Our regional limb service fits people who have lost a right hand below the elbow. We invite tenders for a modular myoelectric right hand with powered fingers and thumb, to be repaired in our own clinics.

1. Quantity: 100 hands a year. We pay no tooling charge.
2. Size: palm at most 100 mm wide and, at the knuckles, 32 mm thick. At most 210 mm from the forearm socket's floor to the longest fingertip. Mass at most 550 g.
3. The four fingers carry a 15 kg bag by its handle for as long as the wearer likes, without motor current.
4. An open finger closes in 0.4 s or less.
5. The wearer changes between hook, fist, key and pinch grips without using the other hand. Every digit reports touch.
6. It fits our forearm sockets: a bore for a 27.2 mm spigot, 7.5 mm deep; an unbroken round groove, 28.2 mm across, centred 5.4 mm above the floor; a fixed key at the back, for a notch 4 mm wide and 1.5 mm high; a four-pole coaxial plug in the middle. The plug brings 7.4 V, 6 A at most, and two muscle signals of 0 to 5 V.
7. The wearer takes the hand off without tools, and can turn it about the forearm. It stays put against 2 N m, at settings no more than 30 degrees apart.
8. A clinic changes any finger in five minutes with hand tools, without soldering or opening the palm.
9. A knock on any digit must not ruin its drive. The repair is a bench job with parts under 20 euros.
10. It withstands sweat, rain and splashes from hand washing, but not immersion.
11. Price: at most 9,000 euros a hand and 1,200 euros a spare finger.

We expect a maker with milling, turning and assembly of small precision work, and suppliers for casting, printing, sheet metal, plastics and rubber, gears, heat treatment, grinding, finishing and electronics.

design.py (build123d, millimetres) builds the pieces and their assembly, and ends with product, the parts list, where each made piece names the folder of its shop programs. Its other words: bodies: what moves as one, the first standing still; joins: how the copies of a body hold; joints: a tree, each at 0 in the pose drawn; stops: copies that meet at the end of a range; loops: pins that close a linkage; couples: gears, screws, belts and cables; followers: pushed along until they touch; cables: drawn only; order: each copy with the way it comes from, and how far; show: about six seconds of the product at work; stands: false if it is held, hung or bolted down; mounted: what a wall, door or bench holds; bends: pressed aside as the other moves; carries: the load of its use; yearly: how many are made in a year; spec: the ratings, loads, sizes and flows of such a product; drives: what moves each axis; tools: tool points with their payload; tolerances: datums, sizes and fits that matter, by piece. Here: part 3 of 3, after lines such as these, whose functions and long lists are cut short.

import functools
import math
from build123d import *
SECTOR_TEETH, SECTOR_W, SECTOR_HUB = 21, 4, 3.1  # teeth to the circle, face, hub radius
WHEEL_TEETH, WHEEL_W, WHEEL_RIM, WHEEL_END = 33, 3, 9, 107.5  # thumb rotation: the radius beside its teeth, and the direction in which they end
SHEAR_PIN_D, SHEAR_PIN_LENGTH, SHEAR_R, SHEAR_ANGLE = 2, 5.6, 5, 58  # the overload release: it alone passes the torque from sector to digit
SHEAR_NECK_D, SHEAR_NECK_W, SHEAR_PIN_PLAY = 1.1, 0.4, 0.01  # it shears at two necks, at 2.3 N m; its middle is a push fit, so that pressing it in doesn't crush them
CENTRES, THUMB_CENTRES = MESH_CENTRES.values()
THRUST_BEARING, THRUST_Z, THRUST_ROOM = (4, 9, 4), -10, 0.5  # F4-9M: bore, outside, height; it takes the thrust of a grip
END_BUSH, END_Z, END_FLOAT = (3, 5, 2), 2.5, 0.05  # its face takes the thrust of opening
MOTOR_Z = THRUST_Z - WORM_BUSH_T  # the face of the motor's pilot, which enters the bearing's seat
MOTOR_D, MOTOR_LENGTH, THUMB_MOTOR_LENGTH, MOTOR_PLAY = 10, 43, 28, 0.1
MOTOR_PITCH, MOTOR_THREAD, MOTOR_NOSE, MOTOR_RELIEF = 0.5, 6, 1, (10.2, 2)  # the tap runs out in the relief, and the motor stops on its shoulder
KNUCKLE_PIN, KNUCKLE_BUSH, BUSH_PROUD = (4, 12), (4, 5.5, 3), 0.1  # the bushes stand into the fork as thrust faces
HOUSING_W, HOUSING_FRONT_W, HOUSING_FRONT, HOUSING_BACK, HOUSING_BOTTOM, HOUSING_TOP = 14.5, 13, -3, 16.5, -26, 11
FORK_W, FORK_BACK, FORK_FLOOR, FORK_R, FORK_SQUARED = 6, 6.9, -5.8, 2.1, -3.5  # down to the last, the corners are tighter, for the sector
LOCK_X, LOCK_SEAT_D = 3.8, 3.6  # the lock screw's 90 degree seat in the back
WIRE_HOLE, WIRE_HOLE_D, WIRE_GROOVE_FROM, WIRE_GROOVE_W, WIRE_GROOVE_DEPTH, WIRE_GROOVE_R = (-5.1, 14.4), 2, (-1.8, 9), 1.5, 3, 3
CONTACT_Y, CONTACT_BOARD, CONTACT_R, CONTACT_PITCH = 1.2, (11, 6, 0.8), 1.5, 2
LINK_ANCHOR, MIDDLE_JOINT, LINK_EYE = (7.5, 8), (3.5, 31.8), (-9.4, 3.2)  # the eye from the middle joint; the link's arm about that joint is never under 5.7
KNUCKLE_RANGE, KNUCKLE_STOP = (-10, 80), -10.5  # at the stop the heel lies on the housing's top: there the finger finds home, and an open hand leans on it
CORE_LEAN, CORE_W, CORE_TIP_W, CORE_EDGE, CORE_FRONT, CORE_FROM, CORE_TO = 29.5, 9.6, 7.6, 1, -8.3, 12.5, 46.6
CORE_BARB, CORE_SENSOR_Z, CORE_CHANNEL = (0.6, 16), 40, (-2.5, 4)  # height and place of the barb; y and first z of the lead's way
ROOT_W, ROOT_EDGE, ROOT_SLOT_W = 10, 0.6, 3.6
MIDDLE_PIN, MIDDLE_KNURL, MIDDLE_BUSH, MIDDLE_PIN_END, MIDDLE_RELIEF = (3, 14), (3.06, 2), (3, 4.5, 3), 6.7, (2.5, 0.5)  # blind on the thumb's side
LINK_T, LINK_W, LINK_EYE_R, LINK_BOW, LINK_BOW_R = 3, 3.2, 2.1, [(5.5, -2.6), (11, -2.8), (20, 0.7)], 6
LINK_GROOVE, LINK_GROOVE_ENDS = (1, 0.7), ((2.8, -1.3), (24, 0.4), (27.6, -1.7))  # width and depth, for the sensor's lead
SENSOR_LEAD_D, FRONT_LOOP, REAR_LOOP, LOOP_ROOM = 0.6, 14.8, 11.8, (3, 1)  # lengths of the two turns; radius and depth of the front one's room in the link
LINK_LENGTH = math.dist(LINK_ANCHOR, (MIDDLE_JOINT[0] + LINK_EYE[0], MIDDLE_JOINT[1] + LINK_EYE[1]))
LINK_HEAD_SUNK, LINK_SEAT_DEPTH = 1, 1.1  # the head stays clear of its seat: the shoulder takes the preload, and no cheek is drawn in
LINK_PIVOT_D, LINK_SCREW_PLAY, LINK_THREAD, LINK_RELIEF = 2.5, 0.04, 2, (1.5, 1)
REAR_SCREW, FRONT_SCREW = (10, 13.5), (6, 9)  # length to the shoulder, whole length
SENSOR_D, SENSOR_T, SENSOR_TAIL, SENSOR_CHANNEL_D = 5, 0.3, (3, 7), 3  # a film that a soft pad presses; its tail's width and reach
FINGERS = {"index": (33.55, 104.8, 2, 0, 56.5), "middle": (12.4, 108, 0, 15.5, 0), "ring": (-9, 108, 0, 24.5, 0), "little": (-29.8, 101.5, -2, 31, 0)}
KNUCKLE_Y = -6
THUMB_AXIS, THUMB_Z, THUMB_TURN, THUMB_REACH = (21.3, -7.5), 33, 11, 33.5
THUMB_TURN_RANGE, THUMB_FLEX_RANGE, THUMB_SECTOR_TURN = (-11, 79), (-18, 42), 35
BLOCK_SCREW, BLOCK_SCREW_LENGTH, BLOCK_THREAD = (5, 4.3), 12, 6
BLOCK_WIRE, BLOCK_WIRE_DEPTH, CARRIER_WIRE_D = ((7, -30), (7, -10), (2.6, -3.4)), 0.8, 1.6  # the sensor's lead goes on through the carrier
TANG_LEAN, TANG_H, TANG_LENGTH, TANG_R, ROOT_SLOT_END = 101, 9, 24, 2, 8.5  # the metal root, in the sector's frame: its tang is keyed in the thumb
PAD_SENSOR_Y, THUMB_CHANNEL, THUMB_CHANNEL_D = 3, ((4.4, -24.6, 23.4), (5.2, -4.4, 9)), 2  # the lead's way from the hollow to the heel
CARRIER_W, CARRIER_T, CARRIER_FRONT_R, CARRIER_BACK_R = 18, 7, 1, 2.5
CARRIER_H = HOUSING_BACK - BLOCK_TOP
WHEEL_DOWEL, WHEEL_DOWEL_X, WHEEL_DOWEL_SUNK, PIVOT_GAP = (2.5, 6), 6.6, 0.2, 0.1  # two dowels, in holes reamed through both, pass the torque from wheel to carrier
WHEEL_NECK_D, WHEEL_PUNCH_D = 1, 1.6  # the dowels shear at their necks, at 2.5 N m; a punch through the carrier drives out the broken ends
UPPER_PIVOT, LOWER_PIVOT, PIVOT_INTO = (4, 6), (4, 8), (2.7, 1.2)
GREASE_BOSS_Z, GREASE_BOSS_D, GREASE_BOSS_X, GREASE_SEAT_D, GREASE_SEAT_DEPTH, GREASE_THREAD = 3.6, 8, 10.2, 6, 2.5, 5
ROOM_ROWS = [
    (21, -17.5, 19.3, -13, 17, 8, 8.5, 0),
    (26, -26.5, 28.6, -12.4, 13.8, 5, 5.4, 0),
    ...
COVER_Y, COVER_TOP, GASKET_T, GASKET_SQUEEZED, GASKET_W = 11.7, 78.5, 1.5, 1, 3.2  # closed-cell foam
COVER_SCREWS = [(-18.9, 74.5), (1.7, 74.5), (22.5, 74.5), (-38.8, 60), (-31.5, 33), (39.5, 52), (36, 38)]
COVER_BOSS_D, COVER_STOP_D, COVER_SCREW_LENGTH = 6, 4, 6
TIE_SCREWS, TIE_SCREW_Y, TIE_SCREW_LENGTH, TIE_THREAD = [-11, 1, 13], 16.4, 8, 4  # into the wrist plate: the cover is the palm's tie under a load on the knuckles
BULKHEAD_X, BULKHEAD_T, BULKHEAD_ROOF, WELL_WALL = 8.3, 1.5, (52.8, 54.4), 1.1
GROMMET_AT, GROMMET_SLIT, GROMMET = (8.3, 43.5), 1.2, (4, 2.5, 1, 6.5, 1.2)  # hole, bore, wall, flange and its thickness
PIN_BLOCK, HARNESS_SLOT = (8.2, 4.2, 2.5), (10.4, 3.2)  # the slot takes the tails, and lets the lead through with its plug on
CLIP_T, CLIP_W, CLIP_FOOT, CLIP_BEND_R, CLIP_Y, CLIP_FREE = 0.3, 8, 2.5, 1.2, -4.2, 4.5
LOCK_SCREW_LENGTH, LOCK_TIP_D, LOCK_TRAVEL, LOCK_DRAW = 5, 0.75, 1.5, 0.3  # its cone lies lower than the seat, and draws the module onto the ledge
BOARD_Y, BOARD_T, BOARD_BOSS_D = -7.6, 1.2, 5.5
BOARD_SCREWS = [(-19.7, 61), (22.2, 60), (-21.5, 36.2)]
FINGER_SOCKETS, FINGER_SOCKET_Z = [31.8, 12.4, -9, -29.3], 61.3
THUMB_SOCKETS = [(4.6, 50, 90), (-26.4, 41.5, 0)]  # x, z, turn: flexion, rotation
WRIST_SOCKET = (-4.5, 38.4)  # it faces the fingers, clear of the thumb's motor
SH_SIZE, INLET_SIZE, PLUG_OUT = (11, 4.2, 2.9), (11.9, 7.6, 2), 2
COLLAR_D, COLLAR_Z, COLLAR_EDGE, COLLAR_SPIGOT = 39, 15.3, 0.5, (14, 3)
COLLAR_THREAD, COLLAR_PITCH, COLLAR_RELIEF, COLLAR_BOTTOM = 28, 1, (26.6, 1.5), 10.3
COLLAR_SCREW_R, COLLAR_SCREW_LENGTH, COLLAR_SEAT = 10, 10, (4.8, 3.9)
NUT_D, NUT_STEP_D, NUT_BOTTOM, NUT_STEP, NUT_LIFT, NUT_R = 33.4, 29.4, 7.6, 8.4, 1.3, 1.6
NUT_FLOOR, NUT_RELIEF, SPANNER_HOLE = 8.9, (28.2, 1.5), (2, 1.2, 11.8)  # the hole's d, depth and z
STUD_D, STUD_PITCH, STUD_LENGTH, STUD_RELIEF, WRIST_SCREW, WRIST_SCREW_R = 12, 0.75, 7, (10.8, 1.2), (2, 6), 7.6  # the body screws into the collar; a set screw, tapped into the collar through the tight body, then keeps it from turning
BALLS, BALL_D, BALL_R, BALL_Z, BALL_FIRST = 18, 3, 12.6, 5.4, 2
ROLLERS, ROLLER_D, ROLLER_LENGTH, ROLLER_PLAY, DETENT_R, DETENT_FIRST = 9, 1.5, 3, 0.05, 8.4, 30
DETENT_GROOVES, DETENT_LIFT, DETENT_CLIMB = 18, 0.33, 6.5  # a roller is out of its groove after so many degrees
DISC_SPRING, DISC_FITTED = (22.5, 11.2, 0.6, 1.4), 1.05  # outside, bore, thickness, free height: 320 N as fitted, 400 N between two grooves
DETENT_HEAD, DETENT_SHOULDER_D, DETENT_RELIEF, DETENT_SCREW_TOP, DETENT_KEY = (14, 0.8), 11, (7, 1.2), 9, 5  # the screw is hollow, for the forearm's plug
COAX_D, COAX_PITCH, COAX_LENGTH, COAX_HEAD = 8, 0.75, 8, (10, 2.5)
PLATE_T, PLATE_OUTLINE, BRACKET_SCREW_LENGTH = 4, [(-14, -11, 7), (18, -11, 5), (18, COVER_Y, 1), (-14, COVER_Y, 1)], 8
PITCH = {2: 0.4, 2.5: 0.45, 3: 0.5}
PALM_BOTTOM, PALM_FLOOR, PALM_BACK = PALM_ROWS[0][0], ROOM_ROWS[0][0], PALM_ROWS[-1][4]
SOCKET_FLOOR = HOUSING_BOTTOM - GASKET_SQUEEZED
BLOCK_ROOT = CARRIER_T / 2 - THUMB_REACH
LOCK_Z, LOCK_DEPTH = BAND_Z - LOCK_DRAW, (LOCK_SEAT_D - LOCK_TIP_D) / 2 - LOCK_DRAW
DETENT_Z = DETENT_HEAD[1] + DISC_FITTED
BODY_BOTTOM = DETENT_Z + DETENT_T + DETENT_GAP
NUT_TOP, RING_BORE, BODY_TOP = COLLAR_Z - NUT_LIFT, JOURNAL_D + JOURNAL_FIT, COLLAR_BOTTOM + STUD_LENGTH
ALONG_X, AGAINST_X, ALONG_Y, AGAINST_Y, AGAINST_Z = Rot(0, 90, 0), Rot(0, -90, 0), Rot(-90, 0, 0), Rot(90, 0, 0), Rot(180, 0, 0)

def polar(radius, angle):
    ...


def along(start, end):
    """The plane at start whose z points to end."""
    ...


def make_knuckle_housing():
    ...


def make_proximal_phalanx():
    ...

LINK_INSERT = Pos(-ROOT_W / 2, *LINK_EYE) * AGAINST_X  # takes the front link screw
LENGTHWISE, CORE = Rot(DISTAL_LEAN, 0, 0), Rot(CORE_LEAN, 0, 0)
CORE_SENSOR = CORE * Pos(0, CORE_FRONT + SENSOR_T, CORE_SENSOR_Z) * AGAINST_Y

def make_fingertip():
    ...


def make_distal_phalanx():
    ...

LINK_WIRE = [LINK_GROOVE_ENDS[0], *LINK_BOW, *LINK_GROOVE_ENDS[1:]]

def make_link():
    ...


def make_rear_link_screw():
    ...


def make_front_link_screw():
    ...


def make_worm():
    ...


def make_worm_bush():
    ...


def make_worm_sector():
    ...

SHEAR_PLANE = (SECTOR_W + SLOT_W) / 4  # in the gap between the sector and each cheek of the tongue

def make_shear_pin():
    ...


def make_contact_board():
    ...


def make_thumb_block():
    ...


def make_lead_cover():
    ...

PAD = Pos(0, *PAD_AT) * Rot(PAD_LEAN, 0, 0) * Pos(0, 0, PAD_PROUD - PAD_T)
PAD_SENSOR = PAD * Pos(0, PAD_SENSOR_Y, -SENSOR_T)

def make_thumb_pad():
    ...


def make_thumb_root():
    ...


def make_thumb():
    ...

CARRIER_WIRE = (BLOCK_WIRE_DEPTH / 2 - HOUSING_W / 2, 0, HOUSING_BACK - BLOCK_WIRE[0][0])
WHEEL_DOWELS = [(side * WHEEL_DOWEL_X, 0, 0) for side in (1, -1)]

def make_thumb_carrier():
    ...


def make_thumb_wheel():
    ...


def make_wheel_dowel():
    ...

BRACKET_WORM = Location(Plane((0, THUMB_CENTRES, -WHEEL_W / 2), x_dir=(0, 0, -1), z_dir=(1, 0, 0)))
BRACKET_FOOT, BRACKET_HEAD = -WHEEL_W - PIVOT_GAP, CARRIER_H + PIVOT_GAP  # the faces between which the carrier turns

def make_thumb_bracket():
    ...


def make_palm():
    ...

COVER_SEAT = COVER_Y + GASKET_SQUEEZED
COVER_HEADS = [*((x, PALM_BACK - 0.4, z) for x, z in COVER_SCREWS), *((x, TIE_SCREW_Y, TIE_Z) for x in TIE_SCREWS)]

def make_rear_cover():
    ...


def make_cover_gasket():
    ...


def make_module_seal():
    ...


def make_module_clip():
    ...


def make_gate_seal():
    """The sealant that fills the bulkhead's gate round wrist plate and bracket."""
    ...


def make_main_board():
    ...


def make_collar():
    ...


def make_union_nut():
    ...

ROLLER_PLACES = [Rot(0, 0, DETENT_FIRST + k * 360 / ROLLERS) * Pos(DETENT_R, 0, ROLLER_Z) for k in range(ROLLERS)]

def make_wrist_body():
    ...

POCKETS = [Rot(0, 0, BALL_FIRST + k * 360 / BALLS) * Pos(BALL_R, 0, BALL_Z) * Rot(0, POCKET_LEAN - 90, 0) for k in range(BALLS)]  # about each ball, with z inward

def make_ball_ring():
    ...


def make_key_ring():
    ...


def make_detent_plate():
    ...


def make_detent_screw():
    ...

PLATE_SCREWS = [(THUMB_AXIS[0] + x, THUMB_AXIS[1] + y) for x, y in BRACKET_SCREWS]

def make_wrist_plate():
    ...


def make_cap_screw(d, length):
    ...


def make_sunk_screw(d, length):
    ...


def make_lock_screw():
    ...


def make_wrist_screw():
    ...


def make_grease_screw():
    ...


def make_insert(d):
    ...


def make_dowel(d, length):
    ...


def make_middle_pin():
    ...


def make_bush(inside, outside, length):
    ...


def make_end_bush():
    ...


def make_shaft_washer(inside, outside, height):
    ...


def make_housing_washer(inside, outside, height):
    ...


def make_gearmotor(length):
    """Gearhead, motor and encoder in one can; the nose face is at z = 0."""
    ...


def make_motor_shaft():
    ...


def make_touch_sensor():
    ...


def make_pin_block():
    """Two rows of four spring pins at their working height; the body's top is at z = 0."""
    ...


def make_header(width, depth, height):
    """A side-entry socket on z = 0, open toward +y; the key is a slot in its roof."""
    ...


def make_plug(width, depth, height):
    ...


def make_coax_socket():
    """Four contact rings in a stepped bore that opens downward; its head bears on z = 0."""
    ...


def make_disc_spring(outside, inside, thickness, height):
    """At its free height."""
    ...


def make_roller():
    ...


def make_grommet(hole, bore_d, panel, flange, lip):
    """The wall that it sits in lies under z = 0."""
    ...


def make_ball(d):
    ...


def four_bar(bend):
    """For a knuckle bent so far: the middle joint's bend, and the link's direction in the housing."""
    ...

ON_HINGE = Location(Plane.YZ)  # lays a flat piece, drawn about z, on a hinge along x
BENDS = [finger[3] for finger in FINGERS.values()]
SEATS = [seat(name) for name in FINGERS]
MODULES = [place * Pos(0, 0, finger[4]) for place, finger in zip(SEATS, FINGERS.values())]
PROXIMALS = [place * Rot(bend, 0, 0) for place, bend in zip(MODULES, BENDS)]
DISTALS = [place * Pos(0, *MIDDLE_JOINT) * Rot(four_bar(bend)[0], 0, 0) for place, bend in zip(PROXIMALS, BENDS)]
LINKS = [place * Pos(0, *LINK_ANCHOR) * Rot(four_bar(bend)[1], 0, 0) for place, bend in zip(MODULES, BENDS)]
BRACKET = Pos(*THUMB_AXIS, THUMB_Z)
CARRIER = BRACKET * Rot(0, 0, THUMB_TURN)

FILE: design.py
BLOCK = CARRIER * Location(Plane((0, -THUMB_REACH, HOUSING_BACK), x_dir=(-1, 0, 0), z_dir=(0, -1, 0)))
HINGES = [*MODULES, BLOCK]
SECTORS = [*PROXIMALS, BLOCK * Rot(THUMB_SECTOR_TURN, 0, 0)]
DRIVES = [*(place * Pos(0, CENTRES, 0) for place in HINGES), BRACKET * BRACKET_WORM]
WORM_TURNS = [*(-SECTOR_TEETH * bend for bend in [*BENDS, THUMB_SECTOR_TURN]), WHEEL_TEETH * THUMB_TURN]
WORMS = [place * Rot(0, 0, turn) for place, turn in zip(DRIVES, WORM_TURNS)]
SENSORS = [*(place * CORE_SENSOR for place in DISTALS), BLOCK * PAD_SENSOR]
LOCKS = [place * Pos(LOCK_X, HOUSING_BACK - LOCK_DEPTH + LOCK_SCREW_LENGTH + LOCK_TRAVEL * bool(finger[4]), LOCK_Z) * ALONG_Y for place, finger in zip(SEATS, FINGERS.values())]
BOARD = Location(Plane((0, BOARD_Y, 0), x_dir=(-1, 0, 0), z_dir=(0, 1, 0)))
on_board = lambda x, z, turn=0: BOARD * Pos(-x, z, BOARD_T) * Rot(0, 0, turn)
SH_PLACES = [*(on_board(x, FINGER_SOCKET_Z) for x in FINGER_SOCKETS), *(on_board(*place) * Pos(0, -SH_SIZE[2] / 2, SH_SIZE[1] / 2) * AGAINST_Y * Pos(0, 0, -SH_SIZE[2]) for place in THUMB_SOCKETS)]
INLET_PLACE = on_board(*WRIST_SOCKET)
COLLAR_SCREWS = [Pos(*polar(COLLAR_SCREW_R, 45 + 90 * k), COLLAR_BOTTOM + COLLAR_SEAT[1]) * AGAINST_Z for k in range(4)]
PIVOT_BUSHES = [BRACKET * Pos(0, 0, BRACKET_FOOT - KNUCKLE_BUSH[2]), BRACKET * Pos(0, 0, BRACKET_HEAD)]

if __name__ == "__main__":
    assembly = Compound(children=[
        Location() * make_ball_ring(),  # Ball ring-1
        Location() * make_key_ring(),  # Key ring-1
        *[place * make_ball(BALL_D) for place in POCKETS],  # Ball
        Location() * make_wrist_body(),  # Wrist body-1
        *[place * ALONG_X * make_roller() for place in ROLLER_PLACES],  # Detent roller
        Pos(0, 0, DETENT_Z) * make_detent_plate(),  # Detent plate-1
        Pos(0, 0, DETENT_HEAD[1]) * make_disc_spring(*DISC_SPRING),  # Detent spring-1
        Location() * make_detent_screw(),  # Detent screw-1
        Pos(0, 0, BODY_TOP) * make_coax_socket(),  # Coaxial socket-1
        Pos(0, WRIST_SCREW_R, COLLAR_BOTTOM - WRIST_SCREW[1] / 2) * AGAINST_Z * make_wrist_screw(),  # Wrist screw-1
        Location() * make_union_nut(),  # Union nut-1
        Location() * make_collar(),  # Collar-1
        *[place * make_cap_screw(2.5, COLLAR_SCREW_LENGTH) for place in COLLAR_SCREWS],  # Collar screw
        Pos(0, 0, PALM_FLOOR) * make_wrist_plate(),  # Wrist plate-1
        Location() * make_palm(),  # Palm-1
        Location() * make_rear_cover(),  # Rear cover-1
        Pos(0, (COVER_Y + COVER_SEAT + GASKET_T) / 2, 0) * AGAINST_Y * make_cover_gasket(),  # Cover gasket-1
        *[Pos(head) * ALONG_Y * make_sunk_screw(2, COVER_SCREW_LENGTH) for head in COVER_HEADS[:len(COVER_SCREWS)]],  # Cover screw
        *[Pos(head) * ALONG_Y * make_sunk_screw(2, TIE_SCREW_LENGTH) for head in COVER_HEADS[len(COVER_SCREWS):]],  # Tie screw
        Location() * make_gate_seal(),  # Gate seal-1
        Pos(BULKHEAD_X + BULKHEAD_T, *GROMMET_AT) * ALONG_X * make_grommet(*GROMMET),  # Grommet-1
        *[Pos(x, y, z) * ALONG_Y * make_insert(2) for y, places in ((COVER_Y, COVER_SCREWS), (BOARD_Y, BOARD_SCREWS)) for x, z in places],  # Insert
        BOARD * make_main_board(),  # Main board-1
        *[on_board(x, z) * make_cap_screw(2, 4) for x, z in BOARD_SCREWS],  # Board screw
        *[place * make_header(*SH_SIZE) for place in SH_PLACES[:4]],  # Finger header
        *[place * make_header(*SH_SIZE) for place in SH_PLACES[4:]],  # Thumb header
        *[place * make_plug(*SH_SIZE) for place in SH_PLACES],  # Drive plug
        INLET_PLACE * make_header(*INLET_SIZE),  # Wrist header-1
        INLET_PLACE * make_plug(*INLET_SIZE),  # Wrist plug-1
        *[place * Pos(0, CONTACT_Y, SOCKET_FLOOR) * make_pin_block() for place in SEATS],  # Spring pin block
        *[place * Pos(0, 0, SOCKET_FLOOR) * make_module_seal() for place in SEATS],  # Module seal
        *[place * make_module_clip() for place in SEATS],  # Module clip
        *[place * Pos(LOCK_X, PALM_BACK - KNUCKLE_Y, LOCK_Z) * ALONG_Y * make_insert(3) for place in SEATS],  # Lock insert
        *[place * make_lock_screw() for place in LOCKS],  # Lock screw
        *[place * make_knuckle_housing() for place in MODULES],  # Knuckle housing
        *[place * Pos(0, CONTACT_Y, HOUSING_BOTTOM) * make_contact_board() for place in MODULES],  # Contact board
        *[place * make_proximal_phalanx() for place in PROXIMALS],  # Proximal phalanx
        *[place * make_distal_phalanx() for place in DISTALS],  # Distal phalanx
        *[place * CORE * make_fingertip() for place in DISTALS],  # Fingertip
        *[place * ON_HINGE * make_link() for place in LINKS],  # Link
        *[place * Pos(HOUSING_W / 2 - LINK_HEAD_SUNK, *LINK_ANCHOR) * ALONG_X * make_rear_link_screw() for place in MODULES],  # Rear link screw
        *[place * Pos(ROOT_W / 2 - LINK_HEAD_SUNK, *LINK_EYE) * ALONG_X * make_front_link_screw() for place in DISTALS],  # Front link screw
        *[place * LINK_INSERT * make_insert(2) for place in DISTALS],  # Link insert
        *[place * Pos(MIDDLE_PIN_END, *MIDDLE_JOINT) * AGAINST_X * make_middle_pin() for place in PROXIMALS],  # Middle pin
        *[place * way * Pos(0, 0, ROOT_W / 2 - MIDDLE_BUSH[2]) * make_bush(*MIDDLE_BUSH) for place in DISTALS for way in (ALONG_X, AGAINST_X)],  # Middle bush
        *[place * make_touch_sensor() for place in SENSORS],  # Touch sensor
        *[place * ON_HINGE * make_worm_sector() for place in SECTORS],  # Worm sector
        *[place * ON_HINGE * Pos(*polar(SHEAR_R, SHEAR_ANGLE)) * make_shear_pin() for place in SECTORS],  # Shear pin
        *[place * ALONG_X * Pos(0, 0, -KNUCKLE_PIN[1] / 2) * make_dowel(*KNUCKLE_PIN) for place in HINGES],  # Knuckle pin
        *[place * way * Pos(0, 0, FORK_W / 2 - BUSH_PROUD) * make_bush(*KNUCKLE_BUSH) for place in HINGES for way in (ALONG_X, AGAINST_X)],  # Knuckle bush
        *[place * Pos(0, 0, MOTOR_Z) * make_gearmotor(MOTOR_LENGTH) for place in DRIVES[:4]],  # Finger gearmotor
        *[place * Pos(0, 0, MOTOR_Z) * make_motor_shaft() for place in WORMS[:4]],  # Finger motor shaft
        *[place * Pos(0, 0, MOTOR_Z) * make_gearmotor(THUMB_MOTOR_LENGTH) for place in DRIVES[4:]],  # Thumb gearmotor
        *[place * Pos(0, 0, MOTOR_Z) * make_motor_shaft() for place in WORMS[4:]],  # Thumb motor shaft
        *[place * make_worm() for place in WORMS],  # Worm
        *[place * Pos(0, 0, MOTOR_Z) * make_worm_bush() for place in DRIVES],  # Worm bush
        *[place * Pos(0, 0, THRUST_Z) * make_housing_washer(*THRUST_BEARING) for place in DRIVES],  # Thrust bearing outer
        *[place * Pos(0, 0, THRUST_Z) * make_shaft_washer(*THRUST_BEARING) for place in WORMS],  # Thrust bearing inner
        *[place * Pos(0, 0, END_Z) * make_end_bush() for place in DRIVES],  # End bush
        BRACKET * make_thumb_bracket(),  # Thumb bracket-1
        *[Pos(x, y, PALM_FLOOR + 0.1) * AGAINST_Z * make_sunk_screw(2.5, BRACKET_SCREW_LENGTH) for x, y in PLATE_SCREWS],  # Bracket screw
        BRACKET * Pos(GREASE_BOSS_X - GREASE_SEAT_DEPTH, THUMB_CENTRES, GREASE_BOSS_Z) * ALONG_X * make_grease_screw(),  # Grease screw-1
        *[place * make_bush(*KNUCKLE_BUSH) for place in PIVOT_BUSHES],  # Pivot bush
        CARRIER * make_thumb_carrier(),  # Thumb carrier-1
        CARRIER * Pos(0, 0, -WHEEL_W / 2) * make_thumb_wheel(),  # Thumb wheel-1
        *[CARRIER * Pos(x, y, WHEEL_DOWEL_SUNK - WHEEL_W) * make_wheel_dowel() for x, y, _ in WHEEL_DOWELS],  # Wheel dowel
        CARRIER * Pos(0, 0, CARRIER_H - PIVOT_INTO[0]) * make_dowel(*UPPER_PIVOT),  # Upper pivot-1
        CARRIER * Pos(0, 0, PIVOT_INTO[1] - LOWER_PIVOT[1]) * make_dowel(*LOWER_PIVOT),  # Lower pivot-1
        BLOCK * make_thumb_block(),  # Thumb block-1
        *[BLOCK * Pos(side * BLOCK_SCREW[0], BLOCK_SCREW[1], BLOCK_ROOT - CARRIER_T) * AGAINST_Z * make_cap_screw(2, BLOCK_SCREW_LENGTH) for side in (1, -1)],  # Block screw
        BLOCK * Pos(HOUSING_W / 2, 0, 0) * ON_HINGE * make_lead_cover(),  # Lead cover-1
        SECTORS[4] * make_thumb_root(),  # Thumb root-1
        BLOCK * make_thumb(),  # Thumb-1
        BLOCK * PAD * make_thumb_pad(),  # Thumb pad-1
    ])


# ================================================================ The product

def at(place, x=0, y=0, z=0):
    return [round(v, 3) for v in (place * Pos(x, y, z)).position]


def way(place, x=0, y=0, z=0):
    return [round(v, 6) for v in ((place * Pos(x, y, z)).position - place.position).normalized()]


def copies(name, *numbers):
    return [f"{name}-{n}" for n in numbers]


def made(folder, material, finish):
    return {"folder": folder, "material": material, "finish": finish}


def bought(name, material, finish, grams, **more):
    return {"bought": name, "material": material, "finish": finish, "grams": grams, **more}


def stainless(name, finish="stainless steel"):
    """A standard part in the grade that bears sweat and splashes."""
    return {"bought": name, "material": "stainless steel", "finish": finish}


def thread(male, d, pitch, start, end):
    return {"male": male, "d": d, "pitch": pitch, "from": list(start), "to": list(end)}


def link_thread(plain, length):
    return [thread(True, LINK_THREAD, PITCH[LINK_THREAD], (0, 0, -plain - LINK_RELIEF[1]), (0, 0, -length))]


WHITE, BLACK, BRIGHT = "#e4e4ea paint", "black anodised", "stainless steel"
ALLOY, HARD_ALLOY, GEAR_STEEL = "aluminium 6061-T6", "aluminium 7075-T6", "stainless steel 420"
GEAR_BRONZE = "phosphor bronze"
FINGER_MOTOR = "planetary gear motor 10 x 43, coreless, 7.4 V 3.8 W, 3.6 ohm, 25:1, 1120 rpm, encoder, sealed shaft"
THUMB_MOTOR = "planetary gear motor 10 x 28, coreless, 7.4 V 1.7 W, 8 ohm, 36:1, 780 rpm, encoder, sealed shaft"
THRUST = "miniature thrust ball bearing F4-9M, 4 x 9 x 4"
MOTOR_THREADS = [thread(True, MOTOR_D, MOTOR_PITCH, (0, 0, -MOTOR_NOSE), (0, 0, -MOTOR_NOSE - MOTOR_THREAD))]

PIECES = {
    "Palm": made("palm", "PA12", WHITE),
    "Rear cover": made("rear_cover", "PA12", WHITE),
    "Proximal phalanx": made("proximal_phalanx", HARD_ALLOY, WHITE),
    "Thumb root": made("thumb_root", HARD_ALLOY, BLACK),
    "Distal phalanx": made("distal_phalanx", "PA12", WHITE),
    "Thumb": made("thumb", "PA12", WHITE),
    "Fingertip": made("fingertip", "silicone", "#e4e4ea silicone"),
    "Thumb pad": made("thumb_pad", "rubber NBR", "#e4e4ea rubber"),
    "Lead cover": made("lead_cover", ALLOY, BLACK),
    "Knuckle housing": made("knuckle_housing", ALLOY, BLACK),
    "Thumb block": made("thumb_block", ALLOY, BLACK),
    "Thumb carrier": made("thumb_carrier", ALLOY, BLACK),
    "Thumb bracket": made("thumb_bracket", ALLOY, BLACK),
    "Wrist plate": made("wrist_plate", ALLOY, BLACK),
    # Hardened, polished worms run in grease on throated bronze wheels, along a line: 350 MPa at a knuckle's rated torque and 670 at its peak
    # The shear pin, of half-hard bar, lets go before teeth or tongue yield; a new one is greased and pressed in flush, with the knuckle pin out
    "Worm": made("worm", GEAR_STEEL, BRIGHT),
    "Worm sector": made("worm_sector", GEAR_BRONZE, "black oxide"),
    "Shear pin": made("shear_pin", "brass C360", "brass"),
    "Thumb wheel": made("thumb_wheel", GEAR_BRONZE, "black oxide"),
    "Worm bush": made("worm_bush", "phosphor bronze", "phosphor bronze"),
    "Link": made("link", "nickel silver", "nickel silver"),
    "Rear link screw": {**made("rear_link_screw", "stainless steel 303", BRIGHT), "threads": link_thread(*REAR_SCREW)},
    "Front link screw": {**made("front_link_screw", "stainless steel 303", BRIGHT), "threads": link_thread(*FRONT_SCREW)},
    "Collar": {**made("collar", ALLOY, "aluminium"), "threads": [thread(True, COLLAR_THREAD, COLLAR_PITCH, (0, 0, COLLAR_BOTTOM), (0, 0, COLLAR_Z - COLLAR_RELIEF[1])),
                                                                 thread(False, STUD_D, STUD_PITCH, (0, 0, COLLAR_BOTTOM), (0, 0, PALM_BOTTOM + COLLAR_SPIGOT[1]))]},
    "Union nut": {**made("union_nut", GEAR_STEEL, BRIGHT), "threads": [thread(False, COLLAR_THREAD, COLLAR_PITCH, (0, 0, NUT_TOP), (0, 0, NUT_FLOOR + NUT_RELIEF[1]))]},
    "Wrist body": {**made("wrist_body", GEAR_STEEL, BRIGHT), "threads": [thread(True, STUD_D, STUD_PITCH, (0, 0, COLLAR_BOTTOM + STUD_RELIEF[1]), (0, 0, BODY_TOP))]},
    "Ball ring": made("ball_ring", ALLOY, BLACK),
    "Key ring": made("key_ring", ALLOY, BLACK),
    "Detent plate": made("detent_plate", GEAR_STEEL, BRIGHT),
    "Detent screw": {**made("detent_screw", "phosphor bronze", "phosphor bronze"), "threads": [thread(True, COAX_D, COAX_PITCH, (0, 0, BODY_BOTTOM + DETENT_RELIEF[1]), (0, 0, DETENT_SCREW_TOP))]},
    "Module clip": {**made("module_clip", "stainless spring steel 301", BRIGHT), "flexible": True},
    "Cover gasket": made("cover_gasket", "foam", "white foam"),  # both are of closed-cell EPDM
    "Module seal": made("module_seal", "foam", "black foam"),
    "Main board": made("main_board", "FR4", "green"),
    "Contact board": made("contact_board", "FR4", "green"),
    "Finger gearmotor": bought(FINGER_MOTOR, "steel", BRIGHT, 17.6, threads=MOTOR_THREADS),
    "Finger motor shaft": bought(FINGER_MOTOR, "steel", BRIGHT, 0.4),
    "Thumb gearmotor": bought(THUMB_MOTOR, "steel", BRIGHT, 11.6, threads=MOTOR_THREADS),
    "Thumb motor shaft": bought(THUMB_MOTOR, "steel", BRIGHT, 0.4),
    "Thrust bearing outer": bought(THRUST, "stainless steel", BRIGHT, 0.6),
    "Thrust bearing inner": bought(THRUST, "stainless steel", BRIGHT, 0.4),
    "End bush": bought("solid bronze bush 3 x 5 x 2", "phosphor bronze", "bronze", 0.22),
    "Knuckle bush": bought("polymer plain bush 4 x 5.5 x 3", "PA6-GF30", "black plastic", 0.05),
    "Pivot bush": bought("polymer plain bush 4 x 5.5 x 3", "PA6-GF30", "black plastic", 0.05),
    "Middle bush": bought("polymer plain bush 3 x 4.5 x 3", "PA6-GF30", "black plastic", 0.04),
    "Knuckle pin": stainless("ISO2338 4x12"),
    "Middle pin": bought("knurled pin 3 x 14, straight knurl at one end", "stainless steel", BRIGHT, 0.78),
    "Upper pivot": stainless("ISO2338 4x6"),
    "Lower pivot": stainless("ISO2338 4x8"),
    "Wheel dowel": made("wheel_dowel", "brass C360", "brass"),  # of half-hard bar, like the shear pin
    "Wrist screw": bought("set screw ISO 4026 M2 x 6, flat point", "stainless steel", BRIGHT, 0.12, threads=[thread(True, WRIST_SCREW[0], PITCH[2], (0, 0, 0), (0, 0, -WRIST_SCREW[1]))]),
    "Ball": stainless("BALL 3"),
    "Detent roller": bought("bearing roller 1.5 x 3, stainless 440C, hardened to 58 HRC", "stainless steel", BRIGHT, 0.04),
    "Detent spring": bought("disc spring DIN 2093 C, 22.5 x 11.2 x 0.6, 390 N", "stainless spring steel 301", BRIGHT, 1.4, flexible=True),
    "Gate seal": bought("polyurethane sealant, 40 Shore A", "polyurethane rubber", "black rubber", 0.2),
    "Grommet": bought("rubber grommet for a 4 mm hole, 4 x 2.5, 1 mm panel", "rubber EPDM", "black rubber", 0.08),
    "Coaxial socket": bought("four-pole coaxial wrist socket M8 x 0.75, 6 A, 10 A peak, with lead", "brass", "gold", 3, threads=[thread(True, COAX_D, COAX_PITCH, (0, 0, 0), (0, 0, -COAX_LENGTH))]),
    "Touch sensor": bought("thin-film force-sensing resistor, 5 mm, 0.2 to 20 N, with lead", "PET", "black plastic", 0.05),
    "Spring pin block": bought("spring pin connector 2 x 4, pitch 2, 2 A, with lead", "PPS", "black plastic", 0.4),
    "Finger header": bought("JST SH header SM09B-SRSS-TB", "PA", "cream plastic", 0.15),
    "Thumb header": bought("JST SH header BM09B-SRSS-TB", "PA", "cream plastic", 0.15),
    "Drive plug": bought("JST SH plug SHR-09V-S", "PBT", "white plastic", 0.1),
    "Wrist header": bought("Molex Pico-Lock 2.0 header 205338-0004, 6 A a pin", "PA", "black plastic", 0.25),
    "Wrist plug": bought("Molex Pico-Lock 2.0 plug, 4 poles", "PA", "black plastic", 0.12),
    # The screws, the motors' threads, the coaxial socket and the wrist body take threadlocker, which is no piece here
    "Collar screw": stainless("ISO4762 M2.5x10"),
    "Bracket screw": stainless("ISO10642 M2.5x8"),
    "Cover screw": stainless("ISO10642 M2x6"),
    "Tie screw": stainless("ISO10642 M2x8"),
    "Board screw": stainless("ISO4762 M2x4"),
    "Block screw": stainless("ISO4762 M2x12"),
    "Lock screw": bought("set screw ISO 4027 M3 x 5, cone point, with nylon patch", "stainless steel", BRIGHT, 0.2, threads=[thread(True, 3, PITCH[3], (0, 0, 0), (0, 0, (3 - LOCK_TIP_D) / 2 - LOCK_SCREW_LENGTH))]),
    "Grease screw": stainless("ISO7380 M3x4", "blackened steel"),
    "Insert": {"bought": "INSERT M2x3"},
    "Link insert": {"bought": "INSERT M2x3"},
    "Lock insert": {"bought": "INSERT M3x4"},
}

HINGE_NAMES = [*FINGERS, "thumb"]
DRIVE_NAMES = [*HINGE_NAMES, "thumb turn"]
MOTORS = [*copies("Finger gearmotor", 1, 2, 3, 4), *copies("Thumb gearmotor", 1, 2)]
SHAFTS = [*copies("Finger motor shaft", 1, 2, 3, 4), *copies("Thumb motor shaft", 1, 2)]
CASES = [*copies("Knuckle housing", 1, 2, 3, 4), "Thumb block-1", "Thumb bracket-1"]
WHEELS = [*copies("Worm sector", 1, 2, 3, 4, 5), "Thumb wheel-1"]
TIPS = [*copies("Distal phalanx", 1, 2, 3, 4), "Thumb-1"]
TONGUES = [*copies("Proximal phalanx", 1, 2, 3, 4), "Thumb root-1"]
BASES = ["index module", "palm", "palm", "palm", "thumb base", "palm"]  # the body that carries each drive
DRIVEN = [*(f"{name} knuckle" for name in FINGERS), "thumb flexion", "thumb rotation"]
BALL_NAMES, DETENT_NAMES = copies("Ball", *range(1, BALLS + 1)), copies("Detent roller", *range(1, ROLLERS + 1))
INSERTS = copies("Insert", *range(1, len(COVER_SCREWS + BOARD_SCREWS) + 1))
COVER_NAMES = [*copies("Cover screw", *range(1, len(COVER_SCREWS) + 1)), *copies("Tie screw", *range(1, len(TIE_SCREWS) + 1))]
LIFT, LOCK_TURN, NUT_TURN = FINGERS["index"][4], 360 * LOCK_TRAVEL / PITCH[3], 360 * NUT_LIFT / COLLAR_PITCH

BODIES = {
    "forearm": ["Ball ring-1", "Key ring-1", *BALL_NAMES],
    "ratchet": ["Detent plate-1"],
    "palm": ["Wrist body-1", *DETENT_NAMES, "Detent spring-1", "Detent screw-1", "Coaxial socket-1", "Wrist screw-1", "Grommet-1", "Collar-1", "Wrist plate-1", "Palm-1", "Rear cover-1", "Cover gasket-1", "Main board-1",
             "Wrist header-1", "Wrist plug-1", "Thumb bracket-1", "Grease screw-1", "Gate seal-1", *INSERTS, *COVER_NAMES, *copies("Drive plug", *range(1, 7)), *copies("Board screw", 1, 2, 3), *copies("Lock screw", 2, 3, 4),
             *(f"{name}-{n}" for name in ("Thumb header", "Bracket screw", "Pivot bush") for n in (1, 2)),
             *(f"{name}-{n}" for name in ("Collar screw", "Finger header", "Spring pin block", "Module seal", "Module clip", "Lock insert") for n in (1, 2, 3, 4))],
    "wrist lock": ["Union nut-1"],
    "index module": [],
    "index lock": ["Lock screw-1"],
    "thumb base": ["Thumb carrier-1", "Thumb wheel-1", "Upper pivot-1", "Lower pivot-1", "Thumb block-1", "Lead cover-1", *copies("Wheel dowel", 1, 2), *copies("Block screw", 1, 2), *copies("Knuckle bush", 9, 10)],
    "thumb": ["Thumb root-1", "Thumb-1", "Worm sector-5", "Shear pin-5", "Knuckle pin-5", "Touch sensor-5", "Thumb pad-1"],
}
JOINTS = [
    {"name": "wrist", "type": "hinge", "on": "forearm", "moves": "palm", "at": [0, 0, BALL_Z], "axis": [0, 0, 1], "holds_by": ["Detent plate-1", "Detent roller-1"]},
    {"name": "ratchet", "type": "slide", "on": "forearm", "moves": "ratchet", "at": [0, 0, DETENT_Z], "axis": [0, 0, 1], "range": [-round(DETENT_LIFT + 0.05, 2), 0]},
    {"name": "wrist lock", "type": "screw", "on": "palm", "moves": "wrist lock", "at": [0, 0, NUT_TOP], "axis": [0, 0, 1], "pitch": COLLAR_PITCH, "range": [0, NUT_TURN]},
    {"name": "index module", "type": "slide", "on": "palm", "moves": "index module", "at": at(MODULES[0]), "axis": way(MODULES[0], z=1), "range": [-LIFT, 0], "comes_out": True, "holds_by": ["Module clip-1", "Knuckle housing-1"]},
    {"name": "index lock", "type": "screw", "on": "palm", "moves": "index lock", "at": at(LOCKS[0]), "axis": way(LOCKS[0], z=-1), "pitch": PITCH[3], "range": [0, LOCK_TURN], "after": {"index module": -LIFT}},
    {"name": "thumb rotation", "type": "hinge", "on": "palm", "moves": "thumb base", "at": at(CARRIER), "axis": [0, 0, 1], "range": list(THUMB_TURN_RANGE)},
    {"name": "thumb flexion", "type": "hinge", "on": "thumb base", "moves": "thumb", "at": at(BLOCK), "axis": way(BLOCK, x=1), "range": list(THUMB_FLEX_RANGE)},
]
JOINS = [
    ["Key ring-1", "Ball ring-1", "press"],
    ["Gate seal-1", "Palm-1", "glue"], ["Lead cover-1", "Thumb block-1", "glue"], ["Thumb pad-1", "Thumb-1", "glue"], ["Thumb root-1", "Thumb-1", "glue"],
    *([insert, "Palm-1", "press"] for insert in (*INSERTS, *copies("Lock insert", 1, 2, 3, 4))),  # all inserts are knurled and melted in
    *([header, "Main board-1", "solder"] for header in (*copies("Finger header", 1, 2, 3, 4), *copies("Thumb header", 1, 2), "Wrist header-1")),
    *([f"Drive plug-{n}", header, "press"] for n, header in enumerate((*copies("Finger header", 1, 2, 3, 4), *copies("Thumb header", 1, 2)), 1)),
    ["Wrist plug-1", "Wrist header-1", "press"],  # this plug latches and the others hold by friction; all come out by hand
    *([bush, "Thumb bracket-1", "press"] for bush in copies("Pivot bush", 1, 2)),
    ["Upper pivot-1", "Thumb carrier-1", "press"], ["Lower pivot-1", "Thumb wheel-1", "press"],
    *([dowel, piece, how] for dowel in copies("Wheel dowel", 1, 2) for piece, how in (("Thumb wheel-1", "press"), ("Thumb carrier-1", "glue"))),  # threadlocker, which a punch breaks
]
LOOPS, COUPLES = [], []

for n, name in enumerate(FINGERS, 1):
    base, hinge = BASES[n - 1], way(MODULES[n - 1], x=1)
    BODIES[base] += [f"Knuckle housing-{n}", f"Contact board-{n}", f"Rear link screw-{n}", *copies("Knuckle bush", 2 * n - 1, 2 * n)]
    BODIES[f"{name} proximal"] = [f"Proximal phalanx-{n}", f"Worm sector-{n}", f"Shear pin-{n}", f"Knuckle pin-{n}", f"Middle pin-{n}"]
    BODIES[f"{name} distal"] = [f"Distal phalanx-{n}", f"Fingertip-{n}", f"Front link screw-{n}", f"Link insert-{n}", f"Touch sensor-{n}", *copies("Middle bush", 2 * n - 1, 2 * n)]
    BODIES[f"{name} link"] = [f"Link-{n}"]
    JOINTS += [
        {"name": f"{name} knuckle", "type": "hinge", "on": base, "moves": f"{name} proximal", "at": at(MODULES[n - 1]), "axis": hinge, "range": [end - BENDS[n - 1] for end in KNUCKLE_RANGE]},
        {"name": f"{name} middle joint", "type": "hinge", "on": f"{name} proximal", "moves": f"{name} distal", "at": at(DISTALS[n - 1]), "axis": hinge},
        {"name": f"{name} link", "type": "hinge", "on": base, "moves": f"{name} link", "at": at(LINKS[n - 1]), "axis": hinge},
    ]
    LOOPS.append({"between": [f"{name} link", f"{name} distal"], "at": at(DISTALS[n - 1], 0, *LINK_EYE), "axis": hinge})
    JOINS += [[f"Middle pin-{n}", f"Proximal phalanx-{n}", "press"], [f"Link insert-{n}", f"Distal phalanx-{n}", "press"], *([bush, f"Distal phalanx-{n}", "glue"] for bush in copies("Middle bush", 2 * n - 1, 2 * n)),
              [f"Fingertip-{n}", f"Distal phalanx-{n}", "snap"], [f"Contact board-{n}", f"Knuckle housing-{n}", "glue"], *([f"{piece}-{n}", "Palm-1", "glue"] for piece in ("Spring pin block", "Module seal", "Module clip"))]

for n, (case, tongue, tip) in enumerate(zip(CASES, TONGUES, TIPS), 1):
    JOINS += [[f"Knuckle pin-{n}", f"Worm sector-{n}", "press"], [f"Shear pin-{n}", tongue, "press"], [f"Touch sensor-{n}", tip, "glue"],
              *([bush, case, "press"] for bush in copies("Knuckle bush", 2 * n - 1, 2 * n))]

for n, name in enumerate(DRIVE_NAMES, 1):
    base, place = BASES[n - 1], DRIVES[n - 1]
    BODIES[base] += [MOTORS[n - 1], f"Worm bush-{n}", f"Thrust bearing outer-{n}", f"End bush-{n}"]
    BODIES[f"{name} worm"] = [f"Worm-{n}", SHAFTS[n - 1], f"Thrust bearing inner-{n}"]
    JOINTS.append({"name": f"{name} worm", "type": "hinge", "on": base, "moves": f"{name} worm", "at": at(place), "axis": way(place, z=1)})
    COUPLES.append({"follows": f"{name} worm", "drive": DRIVEN[n - 1], "ratio": WHEEL_TEETH if n == 6 else -SECTOR_TEETH, "between": [f"Worm-{n}", WHEELS[n - 1]]})
    JOINS += [[f"Thrust bearing inner-{n}", f"Worm-{n}", "glue"], [f"End bush-{n}", CASES[n - 1], "press"]]

# Newton metres and degrees a second, from 2.5 mN m an ampere, gearheads of 80% and worms of 45%; the worms lock themselves, so there are no brakes
RATINGS = [*[(0.25, 0.9, 300)] * 4, (0.2, 0.63, 200), (0.31, 0.97, 130)]
PAYLOAD, HOOK, THUMB_PAD = 15, (0, -7.5, 20), (0, -56, 29)  # kilograms in a hook grip, where its handle lies on each proximal phalanx, and where the thumb bears


def route(body, place, *points):
    """Points (x, y, z, dx, dy, dz) of a cable in a piece's frame."""
    return [[body, at(place, *p[:3]), way(place, *p[3:])] for p in points]


def into(plug, size):
    return route("palm", plug, (0, size[1] / 2 + PLUG_OUT, size[2] / 2, 0, -1, 0))


def loose_turn(bodies, centre, start, wrap, length, x_from, x_to):
    """Points of a clockwise turn of that length about x, from the direction start; each half goes with one of two bodies."""
    steps = [(bodies[k > 2], x_from + (x_to - x_from) * k / 5, start - wrap * k / 5) for k in range(6)]
    return [point for body, x, angle in steps for point in route(body, centre, (x, *polar(length / math.radians(wrap), angle), 0, *polar(1, angle - 90)))]

def finger_cables(k, name):
    """The sensor's lead, which lies in the link and turns round both its screws; the motor's flat lead, bonded along the can from the middle of its end; the harness, with a loop that reaches out of the palm."""
    (x, y), pad, end, can = WIRE_HOLE, HOUSING_BOTTOM + CONTACT_BOARD[2] + 0.8, MOTOR_Z - MOTOR_LENGTH - 0.15, -MOTOR_D / 2 - 0.15
    groove, top = (LINK_GROOVE[1] - LINK_T) / 2, HOUSING_TOP - WIRE_GROOVE_DEPTH / 2
    along_link = [(groove, *b, 0, a[0] - c[0], a[1] - c[1]) for a, b, c in zip(LINK_WIRE[:1] + LINK_WIRE, LINK_WIRE, LINK_WIRE[1:] + LINK_WIRE[-1:])]
    to_pads = [(x, 6, pad, 0, -1, 0), (-2.5, CONTACT_Y, pad, 0.6, -0.8, -0.2)]
    (middle, link), thin = four_bar(BENDS[k]), SENSOR_LEAD_D / 2 + 0.05
    entry = BENDS[k] + middle + CORE_LEAN - link  # of the front turn, from the link's direction
    sensor = [*route(f"{name} distal", SENSORS[k], (0, -SENSOR_TAIL[1], 0, 0, -0.5, -1)),
              *route(f"{name} distal", DISTALS[k] * CORE, (0, CORE_CHANNEL[0], CORE_SENSOR_Z - SENSOR_TAIL[1] - 4, 0, 0, -1), (-0.6, CORE_CHANNEL[0] - 0.8, CORE_FROM, -0.1, -0.1, -1)),
              *loose_turn((f"{name} distal", f"{name} link"), LINKS[k] * Pos(0, LINK_LENGTH, 0), entry, entry + 450, FRONT_LOOP, thin - ROOT_SLOT_W / 2, LOOP_ROOM[1] - LINK_T / 2 - thin),
              *route(f"{name} link", LINKS[k], *along_link[:0:-1], (-LINK_T / 2 - 0.2, *along_link[0][1:3], -0.3, -1, -0.2)),
              *loose_turn((f"{name} link", BASES[k]), LINKS[k], -90, link + 180, REAR_LOOP, -LINK_T / 2 - thin, thin - FORK_W / 2),
              *route(BASES[k], MODULES[k], (x + 1.4, y - 2.3, top + 0.5, -0.5, 0.8, -0.2), (x, y, top - 3, 0, 0, -1), (x, y, pad + 3, 0, 0, -1), (x - 0.4, CENTRES, pad, 0, -1, 0), *to_pads)]
    motor = route(BASES[k], MODULES[k], (0, CENTRES, end, -1, 0, 0), (can + 0.7, CENTRES, end, -1, 0, 0), (can, CENTRES, end + 0.7, 0, 0, 1), (can, CENTRES, HOUSING_BOTTOM, 0, 0, 1), *to_pads)
    side = 1 if FINGERS[name][0] < -20 else -1
    harness = [*route("palm", SEATS[k], (0, CONTACT_Y, SOCKET_FLOOR - PIN_BLOCK[2], 0, 0, -1)),
               *route("palm", Pos(FINGER_SOCKETS[k], 0, ROOM_ROWS[-1][0] - 1.6), (side * 2, -3.6, 0, side, 0.3, -0.3), (side * 7.2, 2, 0, 0, 1, 0), (side * 10.5, 9.5, 0, side, 0, -0.2), (side * 13.6, 2, -1.4, 0, -1, 0),
                      (side * 7, -4.4, -1.6, -side, 0, 0)), *into(SH_PLACES[k], SH_SIZE)]
    return [(SENSOR_LEAD_D, sensor), (0.2, motor), (1.5, harness)]


def thumb_loop(shift):
    """From the end of the motor's can, where the lead is bedded, in a free loop to the grommet and on to the plug: 26 long, of which the thumb's rotation needs 20."""
    loop = [(16.4, -0.1, 46.3, -1, 0.1, 0.4), (12, 3.2, 49, -0.3, 0.9, 0.3), (13, 8.2, 49.5, 0.6, 0.7, -0.4), (15.2, 9.6, 46.6, 0, -0.1, -1),
            (BULKHEAD_X + BULKHEAD_T + GROMMET[4], *GROMMET_AT, -1, 0, 0), (BULKHEAD_X - 1, *GROMMET_AT, -1, 0, 0), (3.8, 7.6, 47, 0, -0.4, 1), (4.6, 4.5, 50, 0.1, -1, 0.1)]
    return [*route("thumb base", CARRIER, (shift, CAN_END, 10, -0.2, 0, 1)), *route("palm", Pos(0, 0, shift), *loop), *into(SH_PLACES[4], SH_SIZE)]


CAN_END = THUMB_MOTOR_LENGTH - MOTOR_Z - THUMB_REACH + 0.5  # of the flexion motor, behind the thumb's axis, with half a lead
THUMB_CABLES = [
    (SENSOR_LEAD_D, [*route("thumb", SENSORS[4], (0, -SENSOR_TAIL[1], 0, 0, -0.5, -1), (0, -SENSOR_TAIL[1] - 3, -4.6, 0, -1, -0.5)),
                     *route("thumb", BLOCK * along(*THUMB_CHANNEL).location, (0, 0, 0, 0, 0, 1), (0, 0, math.dist(*THUMB_CHANNEL), 0, 0, 1)),
                     *route("thumb", BLOCK, (6.9, -1.6, 5.4, 0.2, 0.3, -1), (6.9, 0, 0.5, 0, 0.3, -1)),
                     *route("thumb base", BLOCK, (6.9, *BLOCK_WIRE[2], 0, 0.55, -0.83), (6.9, BLOCK_WIRE[1][0], -12, 0, 0, -1)),
                     *route("thumb base", CARRIER * Pos(CARRIER_WIRE), (0, -CARRIER_T / 2, 0, 0, 1, 0), (0, CARRIER_T / 2, 0, 0, 1, 0), (3.3, CAN_END, -1.6, 1, 0, -0.2)), *thumb_loop(-0.8)]),
    (1, [*route("thumb base", CARRIER, (0, CAN_END, HOUSING_BACK - CENTRES, 0, 0, 1)), *thumb_loop(0)]),
    (1, [*route("palm", DRIVES[5], (-2, 1, MOTOR_Z - THUMB_MOTOR_LENGTH, 0, 0, -1)), *into(SH_PLACES[5], SH_SIZE)]),
]
# The wrist's lead passes collar and plate with its plug on, and is long enough to be plugged in with the board in place
WRIST_CABLE = (2, [*route("palm", Location(), (0, 0, BODY_TOP + COAX_HEAD[1], 0, 0, 1), (-1, -1.6, 29, -0.2, 0, 1), (-3, -1.4, 37, -0.3, 0.2, 1), (-8, 7, 44, -0.5, 0.5, 0.7), (-10, 4, 50.5, 0.3, -1, 0.2)),
                   *into(INLET_PLACE, INLET_SIZE)])
CABLES = [*(cable for k, name in enumerate(FINGERS) for cable in finger_cables(k, name)), *THUMB_CABLES, WRIST_CABLE]


def put(names, place=Location(), x=0, y=0, z=0, **more):
    """A step: the copies come from (x, y, z), measured from their place in that frame."""
    step = {"put": [names] if isinstance(names, str) else list(names), **more}
    return {**step, "from": way(place, x, y, z), "travel": round(math.hypot(x, y, z), 1)} if x or y or z else step


def put_by(names, place, *moves):
    return {"put": [names], "path": [[round(v, 3) for v in (place * Pos(*move)).position - place.position] for move in moves]}


def drive_steps(n):
    """The end bush, the worm with its thrust bearing, the lower bush, and the gearmotor, which screws in after them."""
    place = WORMS[n - 1]
    cartridge = [put(f"Worm-{n}"), put([f"Thrust bearing inner-{n}", f"Thrust bearing outer-{n}"], place, z=-8), put(f"Worm bush-{n}", place, z=-8)]
    return [put(f"End bush-{n}", place, z=-40), {"group": f"cartridge {n}", "steps": cartridge}, put(f"@cartridge {n}", place, z=-40), put([MOTORS[n - 1], SHAFTS[n - 1]], place, z=-30)]


def knuckle_steps(n, thumb=()):
    place = HINGES[n - 1]
    tongue = [put(TONGUES[n - 1]), put(f"Worm sector-{n}", SECTORS[n - 1], y=14), put(f"Shear pin-{n}", place, x=12), *thumb]
    return [put(CASES[n - 1]), put(f"Knuckle bush-{2 * n - 1}", place, x=8), put(f"Knuckle bush-{2 * n}", place, x=-8), *drive_steps(n), {"group": f"tongue {n}", "steps": tongue},
            put(f"@tongue {n}", place, y=-25) if thumb else put_by(f"@tongue {n}", place, (0, -1.15, 0), (0, 0, 25)), put(f"Knuckle pin-{n}", place, x=16)]


def finger_steps(n):
    module, proximal, distal = MODULES[n - 1], PROXIMALS[n - 1], DISTALS[n - 1]
    tip = [put(f"Distal phalanx-{n}"), put(f"Touch sensor-{n}", SENSORS[n - 1], z=5), put(f"Fingertip-{n}", distal * CORE, z=36), put(f"Middle bush-{2 * n - 1}", distal, x=8), put(f"Middle bush-{2 * n}", distal, x=-8),
           put(f"Link insert-{n}", distal, x=-8), put(f"Link-{n}", distal, y=-8, z=-20), put(f"Front link screw-{n}", distal, x=14)]
    return [*knuckle_steps(n), {"group": f"tip {n}", "steps": tip}, put(f"@tip {n}", proximal, y=-16, z=38), put(f"Middle pin-{n}", proximal, x=-18), put(f"Rear link screw-{n}", module, x=16),
            put(f"Contact board-{n}", module, z=-35)]


FLAT = Location()
ORDER = [
    put("Palm-1"),
    put(INSERTS, y=30), put(copies("Lock insert", 1, 2, 3, 4), y=8),
    *(step for n, place in enumerate(SEATS, 1) for step in (put(f"Spring pin block-{n}", place, z=35), put(f"Module seal-{n}", place, z=35), put_by(f"Module clip-{n}", place, (0, 0, CLIP_FOOT + 0.2), (0, 4, 0), (0, 0, 30)))),
    {"group": "thumb base", "steps": [
        put("Thumb bracket-1"), put("Pivot bush-1", z=-8), put("Pivot bush-2", z=8), *drive_steps(6), put("Grease screw-1", x=10),
        {"group": "carrier", "steps": [put("Thumb carrier-1"), put("Thumb wheel-1", z=-8), put(copies("Wheel dowel", 1, 2), z=-8)]},
        put("@carrier", y=-22), put("Upper pivot-1", z=10), put("Lower pivot-1", z=-12), put("Wrist plate-1", z=-8), put(copies("Bracket screw", 1, 2), z=-10)]},
    put_by("@thumb base", FLAT, (0, 4, 0), (-1.2, 0, 0), (0, 36, 0)), put("Collar-1", z=-10), put(copies("Collar screw", 1, 2, 3, 4), z=-18),
    {"group": "thumb module", "steps": [*knuckle_steps(5, [put("Thumb-1", SECTORS[4], 0, *polar(TANG_LENGTH, TANG_LEAN)), put("Touch sensor-5", SENSORS[4], z=5), put("Thumb pad-1", SENSORS[4], z=5)]), put("Lead cover-1", BLOCK, x=5)]},
    put("@thumb module", BLOCK, z=25), put(copies("Block screw", 1, 2), BLOCK, z=-35), put("Gate seal-1", in_place="poured"),
    put("Union nut-1", z=-10), {"group": "wrist", "steps": [
        put("Ball ring-1"), *(put(ball, place, z=4) for ball, place in zip(BALL_NAMES, POCKETS)), put("Wrist body-1", z=-20), put("Key ring-1", z=-6), put("Coaxial socket-1", z=12)]},
    put("@wrist", z=-18), put("Wrist screw-1", z=-12),
    {"group": "board", "steps": [put("Main board-1"), put([*copies("Finger header", 1, 2, 3, 4), *copies("Thumb header", 1, 2), "Wrist header-1"], y=10)]},
    put_by("@board", FLAT, (0, 1.5, 0), (0, 0, 6.3), (0, 30, 0)), put(copies("Board screw", 1, 2, 3), y=30), put_by("Wrist plug-1", FLAT, (0, 0, 7), (0, 25, 0)),
    *(put_by(plug, FLAT, (0, 0, 3.6), (0, 25, 0)) for plug in copies("Drive plug", 1, 2, 3, 4)), put(copies("Drive plug", 5, 6), y=25), put_by("Grommet-1", FLAT, (-4, 0, 0), (0, 12, 0)),
    *(step for n, name in enumerate(FINGERS, 1) for step in ({"group": name, "steps": finger_steps(n)}, put(f"@{name}", MODULES[n - 1], z=LIFT))),
    put(copies("Lock screw", 1, 2, 3, 4), y=10),
    put("Cover gasket-1", y=12), put("Rear cover-1", y=12), put(COVER_NAMES, y=12),
    put(DETENT_NAMES, z=-6), put("Detent plate-1", z=-6), put("Detent spring-1", z=-6), put("Detent screw-1", z=-12),
]


def grip(*bends):
    """The four knuckles at these bends, counted from the index finger's."""
    return {f"{name} knuckle": bend - drawn for name, bend, drawn in zip(FINGERS, bends, BENDS)}


product = {
    "name": "Modular myoelectric hand",
    "yearly": 100,
    "pieces": PIECES,
    "bodies": BODIES,
    "joins": JOINS,
    "joints": JOINTS,
    "stops": [{"joint": "index module", "at": -LIFT, "between": ["Knuckle housing-1", "Palm-1"]},
              {"joint": "wrist lock", "at": 0, "between": ["Union nut-1", "Wrist body-1"]}, {"joint": "wrist lock", "at": NUT_TURN, "between": ["Union nut-1", "Collar-1"]}],
    "loops": LOOPS,
    "couples": COUPLES,
    "followers": [{"joint": "ratchet", "between": ["Detent plate-1", "Detent roller-1"], "toward": 1}],
    "bends": [["Module clip-1", "Knuckle housing-1"], ["Module seal-1", "Knuckle housing-1"], ["Detent spring-1", "Detent plate-1"]],
    "drives": [{"joint": joint, "by": [motor, shaft], "rated": rated, "peak": peak, "speed": speed} for joint, motor, shaft, (rated, peak, speed) in zip(DRIVEN, MOTORS, SHAFTS, RATINGS)],
    # The fingers share the payload: 0.8 N m each, which the worms hold without current once the fingers have closed round the handle. The thumb steadies a light object; its load is an estimate
    "tools": [*({"on": f"Proximal phalanx-{n}", "at": at(place, *HOOK), "payload_kg": PAYLOAD / len(FINGERS)} for n, place in enumerate(PROXIMALS, 1)),
              {"on": "Thumb-1", "at": at(BLOCK, *THUMB_PAD), "payload_kg": 0.25}],
    # 7.4 V, 6 A: the forearm's two lithium cells, behind their protection and switch -> coaxial socket -> wrist lead -> J7 -> 6.3 A fuse F1 -> shunt R3 -> six MOSFET bridges of 4 A, with gate drivers U2 to U7
    # All six motors stalled would draw 10 A: U1 reads the shunt through U9 and pulses them down to 6 A
    # 3.3 V, 60 mA: regulator U8 -> radio controller U1, U9, six encoders and five touch sensors
    # Finger motors, 2 A peak each: the bridges of U2 to U5 -> J1 to J4 -> harness -> spring pins -> contact board -> motor lead; their encoders and touch sensors return the same way to U1
    # Thumb motors, 0.9 A peak each: the bridges of U6 and U7 -> J5 (flexion, with the thumb's sensor) and J6 (rotation) -> motor leads; their encoders return to U1
    # Two muscle signals, 0 to 5 V: coaxial socket -> J7 -> clamp diode, divider and filter -> U1, which then sees 3 V even from the battery's ring, and 0 from an open contact
    # The forearm's switch cuts all drives, and U1 turns a bridge off when its encoder stands still
    "cables": [{"d": d, "finish": "black rubber", "through": through} for d, through in CABLES],
    "order": ORDER,
    "tolerances": {
        "Shear pin": {"features": [{"at": [0, 0, side * SHEAR_PLANE], "d": SHEAR_NECK_D, "size": "h9"} for side in (1, -1)]},  # the necks set the torque at which it lets go
        "Wheel dowel": {"features": [{"at": [0, 0, WHEEL_W - WHEEL_DOWEL_SUNK], "d": WHEEL_NECK_D, "size": "h9"}]},
        "together": [["Thumb wheel", "Thumb carrier"]],  # their dowel holes are reamed with the two clamped on a stepped pin that fits both pivot bores, and they stay a pair
    },
    "show": [
        {"move": {"index module": -LIFT}, "seconds": 1},
        {"move": {"index lock": LOCK_TURN, "thumb rotation": 79, "thumb flexion": -18, **grip(-10, -10, -10, -10)}, "seconds": 0.8},
        {"move": grip(75, 75, 75, 75), "seconds": 0.8},
        {"move": {"thumb flexion": 25}, "seconds": 0.5},
        {"move": {"thumb flexion": -10, **grip(0, 0, 70, 70)}, "seconds": 0.7},
        {"move": {"thumb rotation": 0, "wrist": 40}, "seconds": 0.9},
        {"move": {"thumb flexion": 10, **grip(23, 23, 70, 70)}, "seconds": 0.7},
        {"move": {"thumb flexion": 0, "wrist": 0, **grip(*BENDS)}, "seconds": 0.8},
    ],
    "carries": [{"on": copies("Proximal phalanx", 1, 2, 3, 4), "newtons": round(9.81 * PAYLOAD), "way": [0, 1, 0]}],
    "stands": False,
    "mounted": ["Ball ring-1"],  # it sits in the forearm's socket, whose groove takes the balls and whose key takes the notch
    "spec": {"grams": 425, "volts": 7.4},
}
